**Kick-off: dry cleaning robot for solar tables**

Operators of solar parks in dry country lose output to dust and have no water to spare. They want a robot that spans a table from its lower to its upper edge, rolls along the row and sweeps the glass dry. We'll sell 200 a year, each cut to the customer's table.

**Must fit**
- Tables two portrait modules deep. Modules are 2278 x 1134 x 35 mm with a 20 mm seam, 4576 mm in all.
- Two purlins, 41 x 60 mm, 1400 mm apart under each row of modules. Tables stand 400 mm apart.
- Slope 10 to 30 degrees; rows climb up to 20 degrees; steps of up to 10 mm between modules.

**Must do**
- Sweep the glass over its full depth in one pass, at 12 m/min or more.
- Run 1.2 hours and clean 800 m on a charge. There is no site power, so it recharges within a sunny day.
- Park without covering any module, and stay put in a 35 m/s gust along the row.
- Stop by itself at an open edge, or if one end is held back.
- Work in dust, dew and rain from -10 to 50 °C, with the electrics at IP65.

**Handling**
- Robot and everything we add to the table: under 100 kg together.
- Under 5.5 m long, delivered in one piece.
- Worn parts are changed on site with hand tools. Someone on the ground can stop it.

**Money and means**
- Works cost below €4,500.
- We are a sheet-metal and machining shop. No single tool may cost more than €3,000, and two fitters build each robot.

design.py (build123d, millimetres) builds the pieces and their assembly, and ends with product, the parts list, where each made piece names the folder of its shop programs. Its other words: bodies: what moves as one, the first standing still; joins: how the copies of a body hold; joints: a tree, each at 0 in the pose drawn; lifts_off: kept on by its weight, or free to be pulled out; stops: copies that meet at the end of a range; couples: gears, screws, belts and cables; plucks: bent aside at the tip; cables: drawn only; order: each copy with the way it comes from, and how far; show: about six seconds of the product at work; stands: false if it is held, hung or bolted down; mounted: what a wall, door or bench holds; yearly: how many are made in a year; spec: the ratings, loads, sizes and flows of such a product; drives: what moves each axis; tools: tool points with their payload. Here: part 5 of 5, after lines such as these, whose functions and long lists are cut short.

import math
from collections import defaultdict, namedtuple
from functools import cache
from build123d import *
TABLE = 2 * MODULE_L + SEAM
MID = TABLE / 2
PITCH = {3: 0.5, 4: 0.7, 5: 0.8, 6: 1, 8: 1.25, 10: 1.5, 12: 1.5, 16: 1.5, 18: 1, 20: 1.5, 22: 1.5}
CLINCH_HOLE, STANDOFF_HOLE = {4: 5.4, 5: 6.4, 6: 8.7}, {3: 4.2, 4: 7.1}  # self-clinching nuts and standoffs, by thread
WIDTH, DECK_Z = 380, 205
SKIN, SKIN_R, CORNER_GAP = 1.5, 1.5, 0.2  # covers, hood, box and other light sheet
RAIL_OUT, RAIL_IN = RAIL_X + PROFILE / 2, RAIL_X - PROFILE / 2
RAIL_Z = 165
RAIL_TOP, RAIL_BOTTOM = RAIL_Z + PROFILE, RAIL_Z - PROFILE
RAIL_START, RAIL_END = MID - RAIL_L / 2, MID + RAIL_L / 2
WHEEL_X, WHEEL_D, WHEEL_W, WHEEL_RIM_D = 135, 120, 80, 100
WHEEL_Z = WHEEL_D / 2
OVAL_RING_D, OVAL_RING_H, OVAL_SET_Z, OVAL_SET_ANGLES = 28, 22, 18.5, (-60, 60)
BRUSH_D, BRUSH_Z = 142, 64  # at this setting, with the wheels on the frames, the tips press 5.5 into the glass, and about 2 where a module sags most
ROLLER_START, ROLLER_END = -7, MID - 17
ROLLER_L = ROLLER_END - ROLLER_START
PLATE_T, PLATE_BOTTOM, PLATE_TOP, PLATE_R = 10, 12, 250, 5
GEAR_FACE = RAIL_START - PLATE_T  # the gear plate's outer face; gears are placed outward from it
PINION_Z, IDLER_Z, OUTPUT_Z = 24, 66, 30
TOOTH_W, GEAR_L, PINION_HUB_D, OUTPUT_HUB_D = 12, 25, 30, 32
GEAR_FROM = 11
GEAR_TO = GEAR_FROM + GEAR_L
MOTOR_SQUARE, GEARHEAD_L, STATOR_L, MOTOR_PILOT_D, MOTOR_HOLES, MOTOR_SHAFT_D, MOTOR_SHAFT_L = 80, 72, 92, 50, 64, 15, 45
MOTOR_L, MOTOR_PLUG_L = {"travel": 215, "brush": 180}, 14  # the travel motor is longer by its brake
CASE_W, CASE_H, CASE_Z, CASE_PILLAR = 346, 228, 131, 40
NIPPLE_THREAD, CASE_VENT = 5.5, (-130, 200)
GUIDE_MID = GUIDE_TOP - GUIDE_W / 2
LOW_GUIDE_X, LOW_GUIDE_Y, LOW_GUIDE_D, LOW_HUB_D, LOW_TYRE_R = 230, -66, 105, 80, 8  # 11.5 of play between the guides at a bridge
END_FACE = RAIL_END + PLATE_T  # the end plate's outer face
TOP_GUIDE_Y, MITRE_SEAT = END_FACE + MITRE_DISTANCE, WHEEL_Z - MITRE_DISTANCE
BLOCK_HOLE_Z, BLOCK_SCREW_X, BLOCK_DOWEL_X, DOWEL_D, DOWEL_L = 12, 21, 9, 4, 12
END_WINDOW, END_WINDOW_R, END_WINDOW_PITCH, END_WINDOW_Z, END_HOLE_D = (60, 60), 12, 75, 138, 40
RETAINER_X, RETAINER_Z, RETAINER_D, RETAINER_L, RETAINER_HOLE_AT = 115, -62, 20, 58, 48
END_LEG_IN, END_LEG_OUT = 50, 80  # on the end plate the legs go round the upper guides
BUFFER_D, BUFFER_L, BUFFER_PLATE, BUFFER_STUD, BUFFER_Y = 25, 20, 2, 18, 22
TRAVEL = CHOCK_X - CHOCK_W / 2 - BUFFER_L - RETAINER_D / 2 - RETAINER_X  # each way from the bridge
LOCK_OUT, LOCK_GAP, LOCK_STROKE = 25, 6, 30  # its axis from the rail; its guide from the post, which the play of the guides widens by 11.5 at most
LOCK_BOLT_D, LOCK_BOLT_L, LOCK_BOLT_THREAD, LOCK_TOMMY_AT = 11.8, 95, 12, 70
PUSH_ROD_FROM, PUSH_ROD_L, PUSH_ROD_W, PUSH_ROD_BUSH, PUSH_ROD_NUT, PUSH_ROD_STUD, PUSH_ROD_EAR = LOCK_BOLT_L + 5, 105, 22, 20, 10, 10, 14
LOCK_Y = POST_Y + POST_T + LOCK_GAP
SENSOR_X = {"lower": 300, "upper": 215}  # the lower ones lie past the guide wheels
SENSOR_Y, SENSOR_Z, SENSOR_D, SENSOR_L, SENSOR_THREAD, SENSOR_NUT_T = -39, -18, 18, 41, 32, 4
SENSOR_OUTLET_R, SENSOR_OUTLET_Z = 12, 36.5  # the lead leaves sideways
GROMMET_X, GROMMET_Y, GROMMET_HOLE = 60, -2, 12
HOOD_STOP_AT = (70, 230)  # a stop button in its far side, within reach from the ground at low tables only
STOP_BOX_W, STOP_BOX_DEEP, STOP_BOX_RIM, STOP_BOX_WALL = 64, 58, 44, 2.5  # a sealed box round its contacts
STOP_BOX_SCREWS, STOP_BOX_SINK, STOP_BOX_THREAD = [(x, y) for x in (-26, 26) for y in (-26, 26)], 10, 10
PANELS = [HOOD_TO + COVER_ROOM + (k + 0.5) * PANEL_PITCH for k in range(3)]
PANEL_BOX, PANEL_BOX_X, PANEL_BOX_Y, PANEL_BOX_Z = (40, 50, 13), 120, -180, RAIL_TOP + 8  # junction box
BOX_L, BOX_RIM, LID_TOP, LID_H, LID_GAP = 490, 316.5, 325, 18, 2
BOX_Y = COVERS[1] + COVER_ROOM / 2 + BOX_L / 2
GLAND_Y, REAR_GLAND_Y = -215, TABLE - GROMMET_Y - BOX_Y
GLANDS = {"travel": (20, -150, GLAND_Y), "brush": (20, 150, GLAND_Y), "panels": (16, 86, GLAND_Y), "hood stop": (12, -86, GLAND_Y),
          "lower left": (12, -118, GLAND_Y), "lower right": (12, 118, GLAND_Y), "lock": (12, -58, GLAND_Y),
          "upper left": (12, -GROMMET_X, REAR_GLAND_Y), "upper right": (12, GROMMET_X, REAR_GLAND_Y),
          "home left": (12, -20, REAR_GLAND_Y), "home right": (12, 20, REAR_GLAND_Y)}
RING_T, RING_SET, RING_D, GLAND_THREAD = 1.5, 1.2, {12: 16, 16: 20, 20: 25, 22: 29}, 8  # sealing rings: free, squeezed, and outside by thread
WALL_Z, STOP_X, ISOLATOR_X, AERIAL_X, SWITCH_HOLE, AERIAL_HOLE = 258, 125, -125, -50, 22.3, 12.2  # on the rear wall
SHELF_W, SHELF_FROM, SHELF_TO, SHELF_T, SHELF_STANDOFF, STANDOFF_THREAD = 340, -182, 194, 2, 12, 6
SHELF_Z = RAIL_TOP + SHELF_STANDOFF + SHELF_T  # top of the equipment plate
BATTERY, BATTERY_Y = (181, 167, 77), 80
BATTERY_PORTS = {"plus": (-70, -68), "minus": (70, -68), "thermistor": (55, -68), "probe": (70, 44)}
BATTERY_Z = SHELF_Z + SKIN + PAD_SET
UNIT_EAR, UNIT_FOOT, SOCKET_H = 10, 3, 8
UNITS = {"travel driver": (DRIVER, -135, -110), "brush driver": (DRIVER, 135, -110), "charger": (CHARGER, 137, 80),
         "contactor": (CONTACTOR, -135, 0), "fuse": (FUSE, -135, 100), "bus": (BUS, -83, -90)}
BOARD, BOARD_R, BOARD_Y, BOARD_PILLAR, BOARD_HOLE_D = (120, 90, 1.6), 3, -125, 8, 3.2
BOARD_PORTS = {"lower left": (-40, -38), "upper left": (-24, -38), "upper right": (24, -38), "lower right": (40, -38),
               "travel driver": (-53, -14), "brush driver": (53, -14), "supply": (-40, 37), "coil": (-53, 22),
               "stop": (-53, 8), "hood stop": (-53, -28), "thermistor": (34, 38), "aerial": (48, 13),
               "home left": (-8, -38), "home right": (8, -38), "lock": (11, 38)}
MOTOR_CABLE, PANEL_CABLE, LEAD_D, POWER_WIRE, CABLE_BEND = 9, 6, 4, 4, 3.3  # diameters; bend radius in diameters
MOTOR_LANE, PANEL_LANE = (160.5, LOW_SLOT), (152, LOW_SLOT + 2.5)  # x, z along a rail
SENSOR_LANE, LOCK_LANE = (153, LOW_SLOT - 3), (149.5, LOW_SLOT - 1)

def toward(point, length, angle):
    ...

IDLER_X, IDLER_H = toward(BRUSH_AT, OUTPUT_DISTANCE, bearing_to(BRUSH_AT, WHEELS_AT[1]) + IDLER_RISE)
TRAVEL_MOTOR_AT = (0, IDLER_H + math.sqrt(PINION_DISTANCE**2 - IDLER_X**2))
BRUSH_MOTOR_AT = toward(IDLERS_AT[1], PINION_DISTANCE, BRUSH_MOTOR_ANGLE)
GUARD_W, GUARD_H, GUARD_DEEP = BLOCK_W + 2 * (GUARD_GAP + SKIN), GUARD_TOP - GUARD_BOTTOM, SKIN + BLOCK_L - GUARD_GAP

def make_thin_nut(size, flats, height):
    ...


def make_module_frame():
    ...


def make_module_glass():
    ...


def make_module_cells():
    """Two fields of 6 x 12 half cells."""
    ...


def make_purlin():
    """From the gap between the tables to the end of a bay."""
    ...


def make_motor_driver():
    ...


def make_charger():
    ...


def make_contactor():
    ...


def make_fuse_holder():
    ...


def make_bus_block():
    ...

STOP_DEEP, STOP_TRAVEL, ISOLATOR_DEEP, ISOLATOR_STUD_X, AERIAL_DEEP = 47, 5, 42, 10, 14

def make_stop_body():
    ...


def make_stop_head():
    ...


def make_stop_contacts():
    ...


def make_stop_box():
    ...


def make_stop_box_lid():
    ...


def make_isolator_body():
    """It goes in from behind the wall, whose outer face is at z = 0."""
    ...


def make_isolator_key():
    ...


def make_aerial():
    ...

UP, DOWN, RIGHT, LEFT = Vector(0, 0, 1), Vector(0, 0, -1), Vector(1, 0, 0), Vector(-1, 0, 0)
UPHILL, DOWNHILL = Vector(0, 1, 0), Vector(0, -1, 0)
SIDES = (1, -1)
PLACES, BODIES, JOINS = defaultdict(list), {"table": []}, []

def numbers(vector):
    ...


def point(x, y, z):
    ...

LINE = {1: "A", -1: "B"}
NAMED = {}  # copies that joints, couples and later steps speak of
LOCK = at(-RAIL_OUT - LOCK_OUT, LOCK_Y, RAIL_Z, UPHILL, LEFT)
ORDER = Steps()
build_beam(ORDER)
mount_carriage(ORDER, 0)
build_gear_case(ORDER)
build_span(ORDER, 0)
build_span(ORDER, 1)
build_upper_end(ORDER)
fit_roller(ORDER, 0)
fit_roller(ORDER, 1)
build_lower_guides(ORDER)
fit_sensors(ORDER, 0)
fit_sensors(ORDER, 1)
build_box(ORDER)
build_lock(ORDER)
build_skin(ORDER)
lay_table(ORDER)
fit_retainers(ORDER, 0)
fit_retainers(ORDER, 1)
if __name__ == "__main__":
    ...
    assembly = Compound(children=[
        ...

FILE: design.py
        *[place * make_motor_driver() for place in PLACES["Motor driver"]],  # Motor driver
        *[place * make_charger() for place in PLACES["Charger"]],  # Charger
        *[place * make_contactor() for place in PLACES["Contactor"]],  # Contactor
        *[place * make_fuse_holder() for place in PLACES["Fuse holder"]],  # Fuse holder
        *[place * make_bus_block() for place in PLACES["Bus block"]],  # Bus block
        *[place * make_stop_body() for place in PLACES["Stop button"]],  # Stop button
        *[place * make_stop_head() for place in PLACES["Stop button head"]],  # Stop button head
        *[place * make_stop_contacts() for place in PLACES["Stop contacts"]],  # Stop contacts
        *[place * make_stop_box() for place in PLACES["Stop box"]],  # Stop box
        *[place * make_stop_box_lid() for place in PLACES["Stop box lid"]],  # Stop box lid
        *[place * make_isolator_body() for place in PLACES["Isolator"]],  # Isolator
        *[place * make_isolator_key() for place in PLACES["Isolator key"]],  # Isolator key
        *[place * make_thin_nut(22, 27, 5) for place in PLACES["Switch nut"]],  # Switch nut
        *[place * make_aerial() for place in PLACES["Aerial"]],  # Aerial
        *[place * make_module_frame() for place in PLACES["Module frame"]],  # Module frame
        *[place * make_module_glass() for place in PLACES["Module glass"]],  # Module glass
        *[place * make_module_cells() for place in PLACES["Module cells"]],  # Module cells
        *[place * make_purlin() for place in PLACES["Purlin"]],  # Purlin
    ])


def made(folder, material, finish):
    return {"folder": folder, "material": material, "finish": finish}


def bought(name, material, finish, grams, **more):
    return {"bought": name, "material": material, "finish": finish, "grams": grams, **more}


def stainless(standard):
    return {"bought": standard, "material": "stainless steel 304", "finish": "stainless steel"}


def thread(male, size, start, end, x=0, y=0):
    return {"male": male, "d": size, "pitch": PITCH[size], "from": [x, y, start], "to": [x, y, end]}


def hinge(name, centre, axis=UPHILL):
    return {"name": name, "type": "hinge", "on": "frame", "moves": name, "at": point(*centre), "axis": numbers(axis)}


def gear_pair(follows, teeth, drive, drive_teeth):
    return {"follows": follows, "drive": drive, "ratio": -drive_teeth / teeth, "between": [NAMED["gear", follows], NAMED["gear", drive]]}


def cable(d, finish, *corners):
    """A cable along straight runs, with a bend of CABLE_BEND diameters at each corner."""
    points = [Vector(point(*corner)) for corner in corners]
    ways = [(end - start).normalized() for start, end in zip(points, points[1:])]
    through = [(points[0], ways[0])]
    for corner, before, after in zip(points[1:], ways, ways[1:]):
        lead = CABLE_BEND * d * math.tan(math.radians(before.get_angle(after)) / 2)
        through += [(corner - before * lead, before), (corner + after * lead, after)]
    through.append((points[-1], ways[-1]))
    return {"d": d, "finish": finish, "through": [["frame", numbers(place), numbers(way)] for place, way in through]}


def port(name, which):
    """The top of a socket in the box."""
    if name == "battery":
        return BATTERY_PORTS[which][0], BOX_Y + BATTERY_Y + BATTERY_PORTS[which][1], BATTERY_Z + BATTERY[2] + SOCKET_H
    if name == "board":
        return BOARD_PORTS[which][0], BOX_Y + BOARD_Y + BOARD_PORTS[which][1], SHELF_Z + BOARD_PILLAR + BOARD[2]
    unit, x, y = UNITS[name]
    return x + unit.ports[which][0], BOX_Y + y + unit.ports[which][1], SHELF_Z + unit.size[2] + SOCKET_H


def over(start, end, z):
    """Up from one place, across at that height, and down into a socket."""
    (x0, y0, z0), (x1, y1, z1) = start, end
    return [(x0, y0, z0), (x0, y0, z), (x1, y1, z), (x1, y1, z1)]


def to_rear_wall(start, x, deep, z):
    """Up from a socket, across at that height, and into the back of what sits in the rear wall."""
    y = BOX_Y + BOX_L / 2 - deep
    drop = [(x, y - 18, z)] if z != WALL_Z else []
    return [start, (*tuple(start)[:2], z), *drop, (x, y - 18, WALL_Z), (x, y, WALL_Z)]


def into_box(gland, under, socket, z):
    """From under the box, through a gland and on to a socket."""
    _, x, y = GLANDS[gland]
    return [(x, BOX_Y + y - 60, under), *over((x, BOX_Y + y, under), socket, z)]


def motor_cable(name, centre, side):
    back, (x, z) = RAIL_START + MOTOR_L[name] + MOTOR_PLUG_L, MOTOR_LANE
    return cable(MOTOR_CABLE, "black rubber", (centre[0], back, centre[1]), (centre[0], back + 30, centre[1]), (side * x, 340, z),
                 (side * x, 4030, z), *into_box(name, 128, port(f"{name} driver", "motor"), 268))


def along_rail(side, lane, *ys):
    return [(side * lane[0], y, lane[1]) for y in ys]


def lower_sensor_lead(name, side, top):
    """Down from the sensor, inward under the guide wheel and the gear plate, and up through the carriage plate."""
    out, outlet, low, under = SENSOR_X["lower"], SENSOR_Y - SENSOR_OUTLET_Z, SENSOR_Z - 28, PLATE_BOTTOM - LEAD_D
    start = [(out, outlet, SENSOR_Z - SENSOR_OUTLET_R), (out, outlet, low), (90, outlet, low), (GROMMET_X, -50, under),
             (GROMMET_X, GROMMET_Y, under), (GROMMET_X, GROMMET_Y, 163), (GROMMET_X, 150, SENSOR_LANE[1])]
    return cable(LEAD_D, "black rubber", *[(side * x, y, z) for x, y, z in start], *along_rail(side, SENSOR_LANE, 430, 3900),
                 *into_box(name, 146, port("board", name), top))


def upper_sensor_lead(name, side, top):
    """From the sensor up the side of the mitre guard, in through a window of the end plate, and up through the carriage plate."""
    x, outlet, window = SENSOR_X["upper"], TABLE - SENSOR_Y + SENSOR_OUTLET_Z, END_WINDOW_Z - 20
    beside = WHEEL_X + GUARD_W / 2 + LEAD_D
    rise = [(x, SENSOR_Z + SENSOR_OUTLET_R), (x, 10), (beside, 30), (beside, window)]
    return cable(LEAD_D, "black rubber", *[(side * x, outlet, z) for x, z in rise], (side * 70, END_FACE + 20, window),
                 *over((side * GROMMET_X, TABLE - GROMMET_Y, window), port("board", name), top))


def home_switch_lead(name, side, top):
    """Inward under the guide wheel, up the end plate, and in through its middle window over the carriage plate."""
    outlet, face, over_plate = TABLE - SENSOR_Y + SENSOR_OUTLET_Z, END_FACE + LEAD_D, RAIL_BOTTOM + LEAD_D
    leg, gland = END_LEG_IN + PLATE_R, abs(GLANDS[name][1])
    rise = [(SENSOR_X["upper"] - SENSOR_OUTLET_R, outlet, RETAINER_Z), (WHEEL_X, outlet, RETAINER_Z), (leg, face, RETAINER_Z), (leg, face, 85),
            (gland, END_FACE + 15, 120), (gland, END_FACE + 15, over_plate)]
    return cable(LEAD_D, "black rubber", *[(side * x, y, z) for x, y, z in rise],
                 *over((side * gland, BOX_Y + REAR_GLAND_Y, over_plate), port("board", name), top))


def lock_lead():
    """From the back of the push rod round under the far rail, and along its inside."""
    x, back, under, (_, gland, _) = -RAIL_OUT - LOCK_OUT / 2, LOCK_Y + PUSH_ROD_FROM + PUSH_ROD_L, RAIL_BOTTOM - 2 * LEAD_D, GLANDS["lock"]
    return cable(LEAD_D, "black rubber", (x, back, RAIL_Z), (x, back + 20, RAIL_Z), (x, back + 20, under), (-LOCK_LANE[0] + LEAD_D, back + 20, under),
                 (-LOCK_LANE[0] + LEAD_D, back + 100, LOCK_LANE[1]), *along_rail(-1, LOCK_LANE, 3200, 3852), (gland, 3950, LOCK_LANE[1]),
                 (gland, 4020, LOCK_LANE[1]), *into_box("lock", 140, port("board", "lock"), 240))


def hood_stop_lead():
    """From the button's contacts through the gland of their box, and along the far rail."""
    (y, z), (_, gland, _), bend = HOOD_STOP_AT, GLANDS["hood stop"], -92
    return cable(LEAD_D, "black rubber", (STOP_DEEP - RING_SET - WIDTH / 2, y, z), (bend, y, z), (bend, y, 178), (bend, 380, 178),
                 *along_rail(-1, PANEL_LANE, 450, 3860), (gland, 3950, PANEL_LANE[1]), (gland, 4020, PANEL_LANE[1]),
                 *into_box("hood stop", 140, port("board", "hood stop"), 236))


def panel_outlet(y, end):
    """From the rail's harness up into one end of a junction box."""
    face = y + PANEL_BOX_Y + end * PANEL_BOX[1] / 2
    return [(PANEL_LANE[0], face + end * 75, PANEL_LANE[1]), (PANEL_BOX_X, face + end * 15, PANEL_BOX_Z), (PANEL_BOX_X, face, PANEL_BOX_Z)][::-end]


RED, BLACK, GREY = "red plastic", "black plastic", "grey plastic"
SHEET, PLATE, PROFILE_ALLOY, STAINLESS, FREE_STAINLESS = ("aluminium 5052-H32", "aluminium 6061-T6", "aluminium 6063-T6",
                                                          "stainless steel 304", "stainless steel 303")
TRAVEL_MOTOR = ("brushless planetary gear motor 24 V 120 W 3000 rpm, 60:1, 80 square, with Hall sensors, "
                "spring brake 0.6 N m with hand release, and plug, IP65")
BRUSH_MOTOR = "brushless planetary gear motor 24 V 120 W 3000 rpm, 16:1, 80 square, with Hall sensors and plug, IP65"
MOTOR_THREADS = [thread(False, 6, 0, -14, u * MOTOR_HOLES / 2, v * MOTOR_HOLES / 2) for u in SIDES for v in SIDES]
BRUSH_SECTION = "spiral brush section 142 x 555, bore 40, eight rows of 0.2 mm nylon 6 bristles in a polypropylene core"
FLANGE_UNIT = "self-aligning oval flange bearing unit KFL004, shaft 20, bolts 71 apart, stainless insert, sealed"
SET_THREADS = [{"male": False, "d": 5, "pitch": PITCH[5], "from": numbers((*toward((0, 0), OVAL_RING_D / 2, angle), OVAL_SET_Z)),
                "to": numbers((*toward((0, 0), 20 / 2, angle), OVAL_SET_Z))} for angle in OVAL_SET_ANGLES]
CHARGING_PANEL = "framed solar panel 18 V 35 W, 650 x 377 x 20, with blocking diode"
TABLE_MODULE = "solar module 2278 x 1134 x 35, 144 half cells"
LATCH = "toggle latch 60 x 20, wire bail, stainless steel, 500 N"
STOP = "emergency stop button 22 mm, 40 mm head, twist release, 1 NC, IP65"
STOP_BOX = "polycarbonate box 64 x 64 x 58 with knock-outs, gasket and brass inserts M4, IP66"
ISOLATOR = "battery isolator switch 48 V 50 A with auxiliary contact, 22 mm, IP65"
PUSH_ROD = "micro linear actuator 24 V 0.3 A, stroke 30, 60 N, 20 mm/s, self-locking lead screw, two end switches, foot mount, IP66"
BUFFER = "rubber stop buffer 25 x 20 M6, one stud 18 mm"
WHEEL_TURN = math.pi * WHEEL_D / 360  # mm of travel for a degree of the wheels

product = {
    "name": "Row-spanning solar panel cleaning robot",
    "yearly": 200,
    "pieces": {
        "Rail": made("rail", PROFILE_ALLOY, "aluminium"),
        "Cross member": made("cross_member", PROFILE_ALLOY, "aluminium"),
        "End carriage plate": made("end_carriage_plate", SHEET, "white paint"),
        "Middle carriage plate": made("middle_carriage_plate", SHEET, "white paint"),
        "Hanger": made("hanger", SHEET, "white paint"),
        "Bearing housing": made("bearing_housing", PLATE, "aluminium"),
        "Wheel hub": made("wheel_hub", PROFILE_ALLOY, "aluminium"),
        "Wheel tyre": made("wheel_tyre", "rubber EPDM", "black rubber"),
        "Gear spacer": made("gear_spacer", PLATE, "aluminium"),
        "Drive axle": made("drive_axle", FREE_STAINLESS, "stainless steel"),
        "Middle axle": made("middle_axle", FREE_STAINLESS, "stainless steel"),
        "Upper axle": made("upper_axle", FREE_STAINLESS, "stainless steel"),
        "Sleeve": made("sleeve", PLATE, "aluminium"),
        "Link shaft": made("link_shaft", PLATE, "aluminium"),
        "Brush core": made("brush_core", PROFILE_ALLOY, "aluminium"),
        "Brush plug": made("brush_plug", PLATE, "aluminium"),
        "Drive stub": made("drive_stub", FREE_STAINLESS, "stainless steel"),
        "Middle stub": made("middle_stub", FREE_STAINLESS, "stainless steel"),
        "End stub": made("end_stub", FREE_STAINLESS, "stainless steel"),
        "Brush stand": made("brush_stand", PLATE, "aluminium"),
        "Brush housing": made("brush_housing", PLATE, "aluminium"),
        "Gear plate": made("gear_plate", PLATE, "aluminium"),
        "Pinion": made("pinion", "steel C45", "blackened steel"),
        "Output gear": made("output_gear", "steel C45", "blackened steel"),
        "Idler": made("idler", "steel C45", "blackened steel"),
        "Double idler pin": made("double_idler_pin", FREE_STAINLESS, "stainless steel"),
        "Single idler pin": made("single_idler_pin", FREE_STAINLESS, "stainless steel"),
        "Gear case": made("gear_case", SHEET, "aluminium"),
        "Case gasket": made("case_gasket", "foam", "black foam"),
        "Right guide bracket": made("right_guide_bracket", "structural steel S355", "white paint"),
        "Left guide bracket": made("left_guide_bracket", "structural steel S355", "white paint"),
        "Lower guide hub": made("lower_guide_hub", PLATE, "aluminium"),
        "Lower guide tyre": made("lower_guide_tyre", "rubber EPDM", "black rubber"),
        "Lower spindle": made("lower_spindle", FREE_STAINLESS, "stainless steel"),
        "Upper guide hub": made("upper_guide_hub", PLATE, "aluminium"),
        "Upper guide tyre": made("upper_guide_tyre", "rubber EPDM", "black rubber"),
        "Upper spindle": made("upper_spindle", FREE_STAINLESS, "stainless steel"),
        "Guide block": made("guide_block", PLATE, "aluminium"),
        "Mitre guard": made("mitre_guard", SHEET, "white paint"),
        "End plate": made("end_plate", PLATE, "aluminium"),
        "Retainer": made("retainer", PLATE, "aluminium"),
        "Sensor holder": made("sensor_holder", STAINLESS, "stainless steel"),
        "Upper sensor holder": made("upper_sensor_holder", STAINLESS, "stainless steel"),
        "Lock guide": made("lock_guide", PLATE, "aluminium"),
        "Lock bolt": made("lock_bolt", FREE_STAINLESS, "stainless steel"),
        "Hood": made("hood", SHEET, "white paint"),
        "Cover": made("cover", SHEET, "white paint"),
        "Panel clip": made("panel_clip", STAINLESS, "stainless steel"),
        "Box": made("box", SHEET, "white paint"),
        "Lid": made("lid", SHEET, "white paint"),
        "Lid gasket": made("lid_gasket", "foam", "black foam"),
        "Equipment plate": made("equipment_plate", SHEET, "aluminium"),
        "Battery tray": made("battery_tray", SHEET, "aluminium"),
        "Battery pad": made("battery_pad", "foam", "black foam"),
        "Battery strap": made("battery_strap", SHEET, "aluminium"),
        "Control board": made("control_board", "FR4", "green"),
        "Bridge rail": made("bridge_rail", "galvanised steel DX51D", "zinc steel"),
        "Bearer": made("bearer", PROFILE_ALLOY, "aluminium"),
        "Chock": made("chock", "galvanised steel DX51D", "zinc steel"),
        "Lock post": made("lock_post", "structural steel S355", "zinc steel"),
        "Buffer": bought(BUFFER, "rubber EPDM", "black rubber", 10),
        "Buffer stud": bought(BUFFER, STAINLESS, "stainless steel", 12, threads=[thread(True, 6, 0, -BUFFER_STUD)]),
        "Lock actuator": bought(PUSH_ROD, "aluminium", "aluminium", 150),
        "Lock actuator rod": bought(PUSH_ROD, STAINLESS, "stainless steel", 30, threads=[thread(True, 6, LOCK_BOLT_L, LOCK_BOLT_L - PUSH_ROD_STUD)]),
        "Travel motor": bought(TRAVEL_MOTOR, "aluminium", "black paint", 2800, threads=MOTOR_THREADS),
        "Travel motor shaft": bought(TRAVEL_MOTOR, "steel C45", "bright steel", 140),
        "Brake release": bought(TRAVEL_MOTOR, "mild steel S235", "zinc steel", 100),
        "Brush motor": bought(BRUSH_MOTOR, "aluminium", "black paint", 2250, threads=MOTOR_THREADS),
        "Brush motor shaft": bought(BRUSH_MOTOR, "steel C45", "bright steel", 140),
        "Mitre gear": bought("mitre gear, module 2, 20 teeth, bore 12 with keyway, stainless steel, hardened",
                             "stainless steel 420", "stainless steel", 112),
        "Bristle sleeve": bought(BRUSH_SECTION, "PP", BLACK, 210),
        "Bristles": bought(BRUSH_SECTION, "PA6", BLACK, 150, flexible=True),
        "Flange unit": bought(FLANGE_UNIT, "zinc", "zinc steel", 105),
        "Flange unit ring": bought(FLANGE_UNIT, "stainless steel 420", "stainless steel", 45, threads=SET_THREADS),
        "Outer ring 6004": {"bought": "BEARING 6004"},
        "Inner ring 6004": {"bought": "BEARING 6004"},
        "Outer ring 6201": {"bought": "BEARING 6201"},
        "Inner ring 6201": {"bought": "BEARING 6201"},
        "Shaft seal": bought("rotary shaft seal 25 x 35 x 4, type G, nbr", "rubber NBR", "black rubber", 4),
        "Brush seal": bought("rotary shaft seal 25 x 42 x 7, type A, nbr", "rubber NBR", "black rubber", 12),
        "Key 6": bought("parallel key DIN6885 A 6 x 6 x 20, steel C45", "steel C45", "bright steel", 5.3),
        "Key 4": bought("parallel key DIN6885 A 4 x 4 x 12, steel C45", "steel C45", "bright steel", 1.4),
        "Circlip 20": bought("shaft circlip DIN 471 20 x 1.2, groove 19 x 1.3", "stainless spring steel 301", "stainless steel", 1.3,
                             flexible=True),
        "Circlip 12": bought("shaft circlip DIN 471 12 x 1, groove 11.5 x 1.1", "stainless spring steel 301", "stainless steel", 0.5,
                             flexible=True),
        "Bore circlip 42": bought("bore circlip DIN 472 42 x 1.75, groove 44.5 x 1.85", "stainless spring steel 301", "stainless steel", 5.4,
                                  flexible=True),
        "Bore circlip 32": bought("bore circlip DIN 472 32 x 1.2, groove 33.7 x 1.3", "stainless spring steel 301", "stainless steel", 2.2,
                                  flexible=True),
        "Spindle spacer": bought("ground spacer ring 12 x 18 x 5, stainless steel", STAINLESS, "stainless steel", 5.5),
        "Idler shim": bought("shim ring 20 x 28 x 1, steel, DIN 988", STAINLESS, "stainless steel", 2.4),
        "Bracket spacer": bought("round spacer for M5, 10 x 5.3 x 8, stainless steel", STAINLESS, "stainless steel", 3.6),
        "Dowel": stainless("ISO2338 4x12"),
        "Diamond pin": bought("diamond locating pin, shank 3 p6 x 6, head 3.97 x 7.5, stainless steel", STAINLESS, "stainless steel", 1),
        "Spring pin": bought("slotted spring pin ISO 8752 5 x 40, heavy duty, stainless steel", "stainless spring steel 301", "stainless steel", 3.7),
        "Hood pin": {**stainless("STUD M5x8"), "finish": "white paint"},  # a flush clinch stud, painted with the hood
        "Clinch stud M8": stainless("STUD M8x25"),
        "Grease nipple": bought("grease nipple M6, DIN 71412 A, straight", "free-cutting steel 11SMnPb30", "zinc steel", 3.1,
                                threads=[thread(True, 6, 0, -NIPPLE_THREAD)]),
        **{f"Cap screw {size}": stainless(f"ISO4762 {size}") for size in (
            "M4x10", "M4x12", "M5x16", "M5x20", "M5x25", "M5x45", "M6x16", "M6x20", "M6x25", "M6x35", "M6x70", "M8x16", "M8x25")},
        **{f"Button screw {size}": stainless(f"ISO7380 {size}") for size in ("M3x6", "M4x6", "M4x8", "M5x8", "M5x10", "M5x12")},
        **{f"Hex bolt {size}": stainless(f"ISO4017 {size}") for size in ("M5x6", "M5x16", "M5x20")},
        "Bridge screw": bought("flanged button head screw ISO 7380-2 M6 x 12, stainless steel", STAINLESS, "stainless steel", 4.6,
                               threads=[thread(True, 6, 0, -12)]),
        "Tapping screw": stainless("TAPPING 4.2x9.5"),
        "Flange nut M6": bought("serrated flange nut DIN 6923 M6, stainless steel", STAINLESS, "stainless steel", 3.8, threads=[thread(False, 6, 0, 6)]),
        "Set screw M5x5": {"bought": "ISO4026 M5x5"},
        **{f"Lock nut M{size}": stainless(f"ISO7040 M{size}") for size in (6, 8, 10)},
        **{f"Washer M{size}": stainless(f"ISO7089 M{size}") for size in (4, 5, 6, 10)},

        "Washer M8": bought("heavy washer M8, 20 x 8.4 x 2, stainless steel", STAINLESS, "stainless steel", 4.1),
        "Sealing washer M4": bought("sealing washer M4, 9 x 4 x 0.8, nylon", "PA6", "white plastic", 0.05),
        "Sealing washer M5": bought("sealing washer M5, 10 x 5 x 1, nylon", "PA6", "white plastic", 0.1),
        **{f"Sealing ring M{size}": bought(f"flat sealing ring {size} x {d} x {RING_T}, EPDM", "rubber EPDM", "black rubber", round(size / 60, 1))
           for size, d in RING_D.items()},
        "Box seam sealant": bought("neutral-cure silicone sealant, white", "silicone", "white rubber", 3),
        "Rivet sealant": bought("neutral-cure silicone sealant, white, a dab", "silicone", "white rubber", 0.2),
        "Case seam sealant": bought("oil-resistant silicone sealant, grey", "silicone", "grey rubber", 1),
        "Guard seam sealant": bought("oil-resistant silicone sealant, grey, in a corner", "silicone", "grey rubber", 1.5),
        "Guard sealant": bought("oil-resistant silicone sealant, grey, a bead", "silicone", "grey rubber", 7),
        **{f"Clinch nut M{size}": stainless(f"CLINCH M{size}") for size in CLINCH_HOLE},
        "Clinch standoff M3": stainless("STANDOFF M3x10"),
        "Clinch standoff M4": bought("self-clinching standoff M4 x 12, blind, stainless steel", STAINLESS, "stainless steel", 3.2,
                                     threads=[thread(False, 4, SHELF_STANDOFF, SHELF_STANDOFF - STANDOFF_THREAD)]),
        "Rivet": stainless("RIVET 3x2.5"),
        "Hammer nut M5": bought("hammer nut for profile 20, slot 6, M5, stainless steel", STAINLESS, "stainless steel", 1,
                                threads=[thread(False, 5, 1.3, -3.1)]),
        "Case pillar": bought("brass spacer pillar M4 x 40, male and female", "brass", "brass", 14.4,
                              threads=[thread(True, 4, 0, -8), thread(False, 4, CASE_PILLAR, CASE_PILLAR - 8)]),
        "Harness clip": bought("quarter-turn cable clip for slot 6, nylon", "PA6", BLACK, 1),
        "Grommet": bought("push-in rubber grommet for a 12 mm hole, 12 x 5, 4 mm panel", "rubber EPDM", "black rubber", 1),
        "Window plug": bought("rubber blanking grommet for a 50 mm hole, 1.5 mm panel", "rubber EPDM", "black rubber", 10),
        "Gland M20": bought("nylon cable gland M20 x 1.5 for a 9 mm cable, IP68", "PA6", GREY, 11, threads=[thread(True, 20, 0, -GLAND_THREAD)]),
        "Gland M16": bought("nylon cable gland M16 x 1.5 for a 6 mm cable, IP68", "PA6", GREY, 7, threads=[thread(True, 16, 0, -GLAND_THREAD)]),
        "Gland M12": bought("nylon cable gland M12 x 1.5 for a 4 mm cable, IP68", "PA6", GREY, 4, threads=[thread(True, 12, 0, -GLAND_THREAD)]),
        "Vent": bought("membrane vent plug M12 x 1.5, IP68", "PA6", BLACK, 3, threads=[thread(True, 12, 0, -GLAND_THREAD)]),
        "Gland nut M20": bought("gland locknut M20 x 1.5, nylon", "PA6", GREY, 1.7, threads=[thread(False, 20, 0, 5)]),
        "Gland nut M16": bought("gland locknut M16 x 1.5, nylon", "PA6", GREY, 1.3, threads=[thread(False, 16, 0, 5)]),
        "Gland nut M12": bought("gland locknut M12 x 1.5, nylon", "PA6", GREY, 1, threads=[thread(False, 12, 0, 5)]),
        "Edge sensor": bought("ultrasonic proximity switch M18 x 1, 20 to 150 mm, 10 to 30 V, PNP, side cable, IP67", "brass", "nickel", 35,
                              threads=[thread(True, 18, 1, SENSOR_THREAD)]),
        "Sensor nut": bought("thin nut M18 x 1, 24 across flats, nickel-plated brass", "brass", "nickel", 8, threads=[thread(False, 18, 0, SENSOR_NUT_T)]),
        "Panel frame": bought(CHARGING_PANEL, PROFILE_ALLOY, "aluminium", 400),
        "Panel glass": bought(CHARGING_PANEL, "glass", "white plastic", 1480),
        "Panel cells": bought(CHARGING_PANEL, "glass", "#3a5c9c plastic", 80),
        "Panel junction box": bought(CHARGING_PANEL, "PC", BLACK, 40),
        "Latch base": bought(LATCH, STAINLESS, "blackened steel", 4.6),
        "Latch lever": bought(LATCH, STAINLESS, "blackened steel", 6.6),
        "Latch bail": bought(LATCH, STAINLESS, "blackened steel", 3.1),
        "Catch plate": bought("catch plate for toggle latch 60, 16 wide, stainless steel, 600 N", STAINLESS, "blackened steel", 2),
        "Battery": bought("self-heating lithium iron phosphate battery 25.6 V 12 Ah, 30 A, with two thermistors and a protection board "
                          "that turns the charge into a 50 W heating foil under 5 C and cuts it over 60 C", "ABS", "blue plastic", 2900),
        "Motor driver": bought("brushless motor driver 24 V 8 A, 15 A peak, with Hall inputs, shorting brake and a 24 V brake output",
                               "aluminium", "black paint", 190),
        "Charger": bought("step-up MPPT solar charge controller, 18 V 120 W in, 29.2 V 4 A out, with remote on/off and a battery thermistor input, "
                          "feeding a self-heating battery from -20 to 60 C", "aluminium", "aluminium", 230),
        "Contactor": bought("DC contactor 48 V 50 A, coil 24 V 2 W", "PBT-GF30 V0", BLACK, 120),
        "Fuse holder": bought("fuse holder with blade fuse 32 V 20 A, one way in and two out", "PA6 V0", BLACK, 30),
        "Bus block": bought("distribution block, 2 poles of 5 ways, 6 mm2, 40 A, with a 2 A fuse in the last plus way", "PA6 V0", GREY, 70),
        "Stop button": bought(STOP, "PA6", "yellow plastic", 14, threads=[thread(True, 22, 0, -13)]),
        "Stop button head": bought(STOP, "PA6", RED, 14),
        "Stop contacts": bought(STOP, "PA6", GREY, 17),
        "Stop box": bought(STOP_BOX, "PC", GREY, 50,
                           threads=[thread(False, 4, STOP_BOX_RIM, STOP_BOX_RIM - STOP_BOX_THREAD, x, y) for x, y in STOP_BOX_SCREWS]),
        "Stop box lid": bought(STOP_BOX, "PC", GREY, 22),
        "Isolator": bought(ISOLATOR, "PA6", BLACK, 70, threads=[thread(True, 22, -SKIN, 10)]),
        "Isolator key": bought(ISOLATOR, "PA6", RED, 5),
        "Switch nut": bought("panel nut M22 x 1.5, nylon", "PA6", BLACK, 2, threads=[thread(False, 22, 0, 5)]),
        "Aerial": bought("puck aerial 868 MHz, M12 stud, IP67", "ASA", BLACK, 35, threads=[thread(True, 12, 0, -AERIAL_DEEP)]),
        "Module frame": bought(TABLE_MODULE, PROFILE_ALLOY, "aluminium", 2600, prop=True),
        "Module glass": bought(TABLE_MODULE, "glass", "white plastic", 24000, prop=True),
        "Module cells": bought(TABLE_MODULE, "glass", "#141a46 plastic", 1000, prop=True),
        "Purlin": bought("purlin of the table, 41 x 60, galvanised", "galvanised steel DX51D", "zinc steel", 5140, prop=True),
    },
    "bodies": BODIES,
    "joins": JOINS,
    "joints": [
        # Its weight keeps it on the table. It lifts by 15 until the retainers catch, and comes off without them
        {"name": "travel", "type": "slide", "on": "table", "moves": "frame", "at": point(0, MID, 0), "axis": [1, 0, 0],
         "range": [-TRAVEL, TRAVEL], "lifts_off": True},
        {"name": "lock", "type": "slide", "on": "frame", "moves": "lock", "at": numbers(LOCK.position), "axis": numbers(DOWNHILL), "range": [0, LOCK_STROKE]},
        hinge("brush", (0, MID, BRUSH_Z)),
        hinge("brush idler", (IDLER_X, GEAR_FACE - GEAR_FROM - TOOTH_W / 2, IDLER_H)),
        hinge("brush motor", (BRUSH_MOTOR_AT[0], GEAR_FACE, BRUSH_MOTOR_AT[1])),
        hinge("travel motor", (TRAVEL_MOTOR_AT[0], GEAR_FACE, TRAVEL_MOTOR_AT[1])),
        *[joint for side in SIDES for joint in (
            hinge(f"wheels {LINE[side]}", (side * WHEEL_X, MID, WHEEL_Z)),
            hinge(f"idler {LINE[side]}", (side * IDLER_X, GEAR_FACE - GEAR_TO + TOOTH_W / 2, IDLER_H)),
            hinge(f"upper guide {LINE[side]}", (side * WHEEL_X, TOP_GUIDE_Y, BLOCK_HOLE_Z), UP),
            hinge(f"lower guide {LINE[side]}", (side * LOW_GUIDE_X, LOW_GUIDE_Y, GUIDE_MID), UP))],
    ],
    "stops": [{"joint": "travel", "at": side * TRAVEL, "between": [NAMED["retainer", end, side], NAMED["buffer", end, side]]}
              for side in SIDES for end in (0, 1)],
    "couples": [
        gear_pair("idler A", IDLER_Z, "wheels A", OUTPUT_Z),
        gear_pair("travel motor", PINION_Z, "idler A", IDLER_Z),
        gear_pair("idler B", IDLER_Z, "travel motor", PINION_Z),
        gear_pair("wheels B", OUTPUT_Z, "idler B", IDLER_Z),
        gear_pair("brush idler", IDLER_Z, "brush", OUTPUT_Z),
        gear_pair("brush motor", PINION_Z, "brush idler", IDLER_Z),
        *[{"follows": f"upper guide {line}", "drive": f"wheels {line}", "ratio": -1,
           "between": [NAMED["mitre", f"upper guide {line}"], NAMED["mitre", f"wheels {line}"]]} for line in LINE.values()],
        {"follows": "travel", "drive": "wheels A", "friction": True, "ratio": WHEEL_TURN, "between": ["Bridge rail-1", NAMED["tyre", 0, 1]]},
    ],
    # 0.38 N m at 3000 rpm from each motor, through 75:1 and 20:1 at 85 per cent; twice that for a moment.
    # Without current the brake holds 45 N m at the wheels, where a row that climbs 20 degrees asks 14.
    # Its lever, behind the plug in the hood, latches it open, and the robot is then pushed by hand
    "drives": [
        {"joint": "wheels A", "by": ["Travel motor-1", "Travel motor shaft-1"], "rated": 24, "peak": 48, "speed": 240, "brake": True},
        {"joint": "brush", "by": ["Brush motor-1", "Brush motor shaft-1"], "rated": 6.5, "peak": 13, "speed": 900},
        {"joint": "lock", "by": ["Lock actuator-1", "Lock actuator rod-1"], "rated": 60, "peak": 60, "speed": 20},
    ],
    "tools": [{"on": "Brush core-1", "at": point(0, ROLLER_START + ROLLER_L / 2, BRUSH_Z), "payload_kg": 0}],  # it carries nothing but its brush
    "plucks": [[f"Bristles-{4 * row + k + 1}", f"Module {part}-{row + table}"]
               for row in (0, 1) for k in range(4) for table in (1, 3) for part in ("frame", "glass", "cells")]
    + [[f"Bristles-{sleeve}", f"Bridge rail-{first + k}"] for first in (1, 4, 7) for k, sleeve in enumerate((1, 8, 5))],
    # Supply rails
    #   panels, 18 V 5.8 A: three in parallel, on a 2 x 1.5 mm2 cable to the charger, which feeds 4 A in between fuse and isolator
    #   battery, 25.6 V, 10 A running and 20 A peak: through fuse and isolator to the bus block, on 4 mm2
    #   drives, 25.6 V, 5 A and 10 A peak each: from the bus block through the contactor to the two drivers, on 4 mm2
    #   logic, 3.3 V 0.2 A: from the converter on the control board, which takes 25.6 V from the fused way of the bus block
    #   sensors, 25.6 V 0.18 A: switched by the board, and on only for a run. Parked, the robot draws 5 mA, 1 per cent of its battery a day,
    #   and a coin cell keeps its clock
    # Charger: it reads a thermistor of its own in the battery, and stops the charge over 60 C; the battery's protection board does the same.
    #   Under 5 C that board first turns the charge into the battery's heating foil.
    #   Its remote input runs through the isolator's auxiliary contact, so that the isolator stops the charge too
    # Travel motor and brush motor: a driver each, and a 9 mm cable with three 1.5 mm2 phases and five Hall cores; the drivers slow them
    # Travel brake: 24 V 0.3 A from the travel driver, on two more cores of the motor's cable; it closes when the contactor opens
    # Drivers: speed, direction, brake and speed pulses on a five-core lead from the board
    # Edge sensors and home switches: the sensor rail and one input each on the board, on three-core leads; the battery's other thermistor has an input too.
    #   Where a leading sensor loses the edge, the robot slows to a fifth within 12 mm. A gap between modules is over after 20, and it runs on;
    #   with no edge after 22 it stops within 1 more, its wheels still on the frames, and turns back. In a bay the rails are the edge.
    #   A home switch sees its chock 65 before the buffers; the robot creeps against both, which squares it, and in the dock it locks itself
    # Skew: a gyro on the board, checked at each gap between modules by the sensors of both ends, stops the travel when one end lags by 50;
    #   the guides bind at 121
    # Storm lock: 25.6 V 0.3 A from a bridge on the board, and two end switches, on a five-core lead; it stays as it is without current
    # Contactor: its coil is switched by the board, in series with both stop buttons, on the hood and on the box, which feed the lock's bridge too;
    #   each so cuts all three drives
    # Sockets on the board: only those with one pin-out are alike. JST XH with 2 pins for the box's stop button, 3 for sensors, 4 for the coil,
    #   5 for drivers and 6 for the lock; Micro-Fit for the hood's stop button, JST PH for the thermistor and JST VH for the supply
    # The plugs on the leads are drawn as part of their sockets
    "cables": [
        motor_cable("travel", TRAVEL_MOTOR_AT, -1),
        motor_cable("brush", BRUSH_MOTOR_AT, 1),
        lower_sensor_lead("lower left", -1, 246),
        lower_sensor_lead("lower right", 1, 246),
        upper_sensor_lead("upper left", -1, 296),
        upper_sensor_lead("upper right", 1, 299),
        hood_stop_lead(),
        home_switch_lead("home left", -1, 299),
        home_switch_lead("home right", 1, 299),
        lock_lead(),
        *[cable(PANEL_CABLE, "black rubber", *panel_outlet(low, 1), *panel_outlet(high, -1)) for low, high in zip(PANELS, PANELS[1:])],
        cable(PANEL_CABLE, "black rubber", *panel_outlet(PANELS[2], 1), (PANEL_LANE[0], 3860, PANEL_LANE[1]),
              (GLANDS["panels"][1], 3950, PANEL_LANE[1]), (GLANDS["panels"][1], 4020, PANEL_LANE[1]),
              *into_box("panels", 140, port("charger", "panels"), 282)),
        *[cable(POWER_WIRE, colour, *over(port(*start), port(*end), z)) for colour, start, end, z in (
            (RED, ("battery", "plus"), ("fuse", "in"), 303),
            (BLACK, ("battery", "minus"), ("bus", "minus 1"), 303),
            (RED, ("bus", "plus 2"), ("contactor", "in"), 288),
            (RED, ("contactor", "travel"), ("travel driver", "plus"), 266),
            (RED, ("contactor", "brush"), ("brush driver", "plus"), 284),
            (BLACK, ("bus", "minus 5"), ("travel driver", "minus"), 258),
            (BLACK, ("bus", "minus 3"), ("brush driver", "minus"), 311),
            (RED, ("charger", "plus"), ("fuse", "charge"), 311),
            (BLACK, ("charger", "minus"), ("bus", "minus 2"), 291))],
        cable(POWER_WIRE, RED, *to_rear_wall(port("fuse", "out"), ISOLATOR_X - ISOLATOR_STUD_X, ISOLATOR_DEEP + RING_SET, WALL_Z)),
        cable(POWER_WIRE, RED, *to_rear_wall(port("bus", "plus 1"), ISOLATOR_X + ISOLATOR_STUD_X, ISOLATOR_DEEP + RING_SET, 291)),
        *[cable(2, colour, *over(port("bus", way), Vector(port("board", "supply")) + (shift, 0, 0), z))
          for colour, way, shift, z in ((RED, "plus 5", -2, 238), (BLACK, "minus 4", 2, 232))],
        *[cable(LEAD_D, GREY, *over(port(name, "signal"), port("board", name), 251)) for name in ("travel driver", "brush driver")],
        cable(3, GREY, *over(port("contactor", "coil"), port("board", "coil"), 292)),
        cable(3, GREY, *over(port("battery", "thermistor"), port("board", "thermistor"), 299)),
        cable(3, GREY, *over(port("battery", "probe"), port("charger", "probe"), 299)),
        cable(3, GREY, *to_rear_wall(port("charger", "remote"), ISOLATOR_X, ISOLATOR_DEEP + RING_SET, 312)),
        *[cable(2, RED, *to_rear_wall(Vector(port("board", "stop")) + (0, -1.25 * side, 0), STOP_X + 2.5 * side, STOP_DEEP - RING_SET, 307 + side))
          for side in SIDES],
        cable(2, BLACK, *to_rear_wall(port("board", "aerial"), AERIAL_X, AERIAL_DEEP - RING_SET, 295)),
    ],
    "order": ORDER,
    "show": [
        {"move": {"wheels A": -1440, "brush": 5400}, "seconds": 6, "steady": True},
        {"move": {"wheels A": -math.floor(TRAVEL / WHEEL_TURN)}, "seconds": 0.7},
        {"move": {"lock": LOCK_STROKE}, "seconds": 1.5, "steady": True},
    ],
    "stands": False,
    # The modules are clamped to the table on site; the clamps aren't drawn
    "mounted": [name for name in BODIES["table"] if name.startswith(("Bridge rail", "Module frame"))],
    "spec": {
        "grams": 80000,
        "volts": 25.6,
        "watts": 240,
        "ip": 65,  # the control box; motors and sensors have their own
        "run_hours": 1.2,
        "size": [None, 4815, None],
        "loads": [{"joint": "wheels A", "newton_metres": 17}, {"joint": "brush", "newton_metres": 6}],
        # a turn of the wheels up a slope of 20 degrees, against the drag of the brush
        "work": [{"drive": "wheels A", "by": "motor", "out": "travel", "travel": round(math.pi * WHEEL_D), "newtons": 290, "rated": 24000}],
    },
}
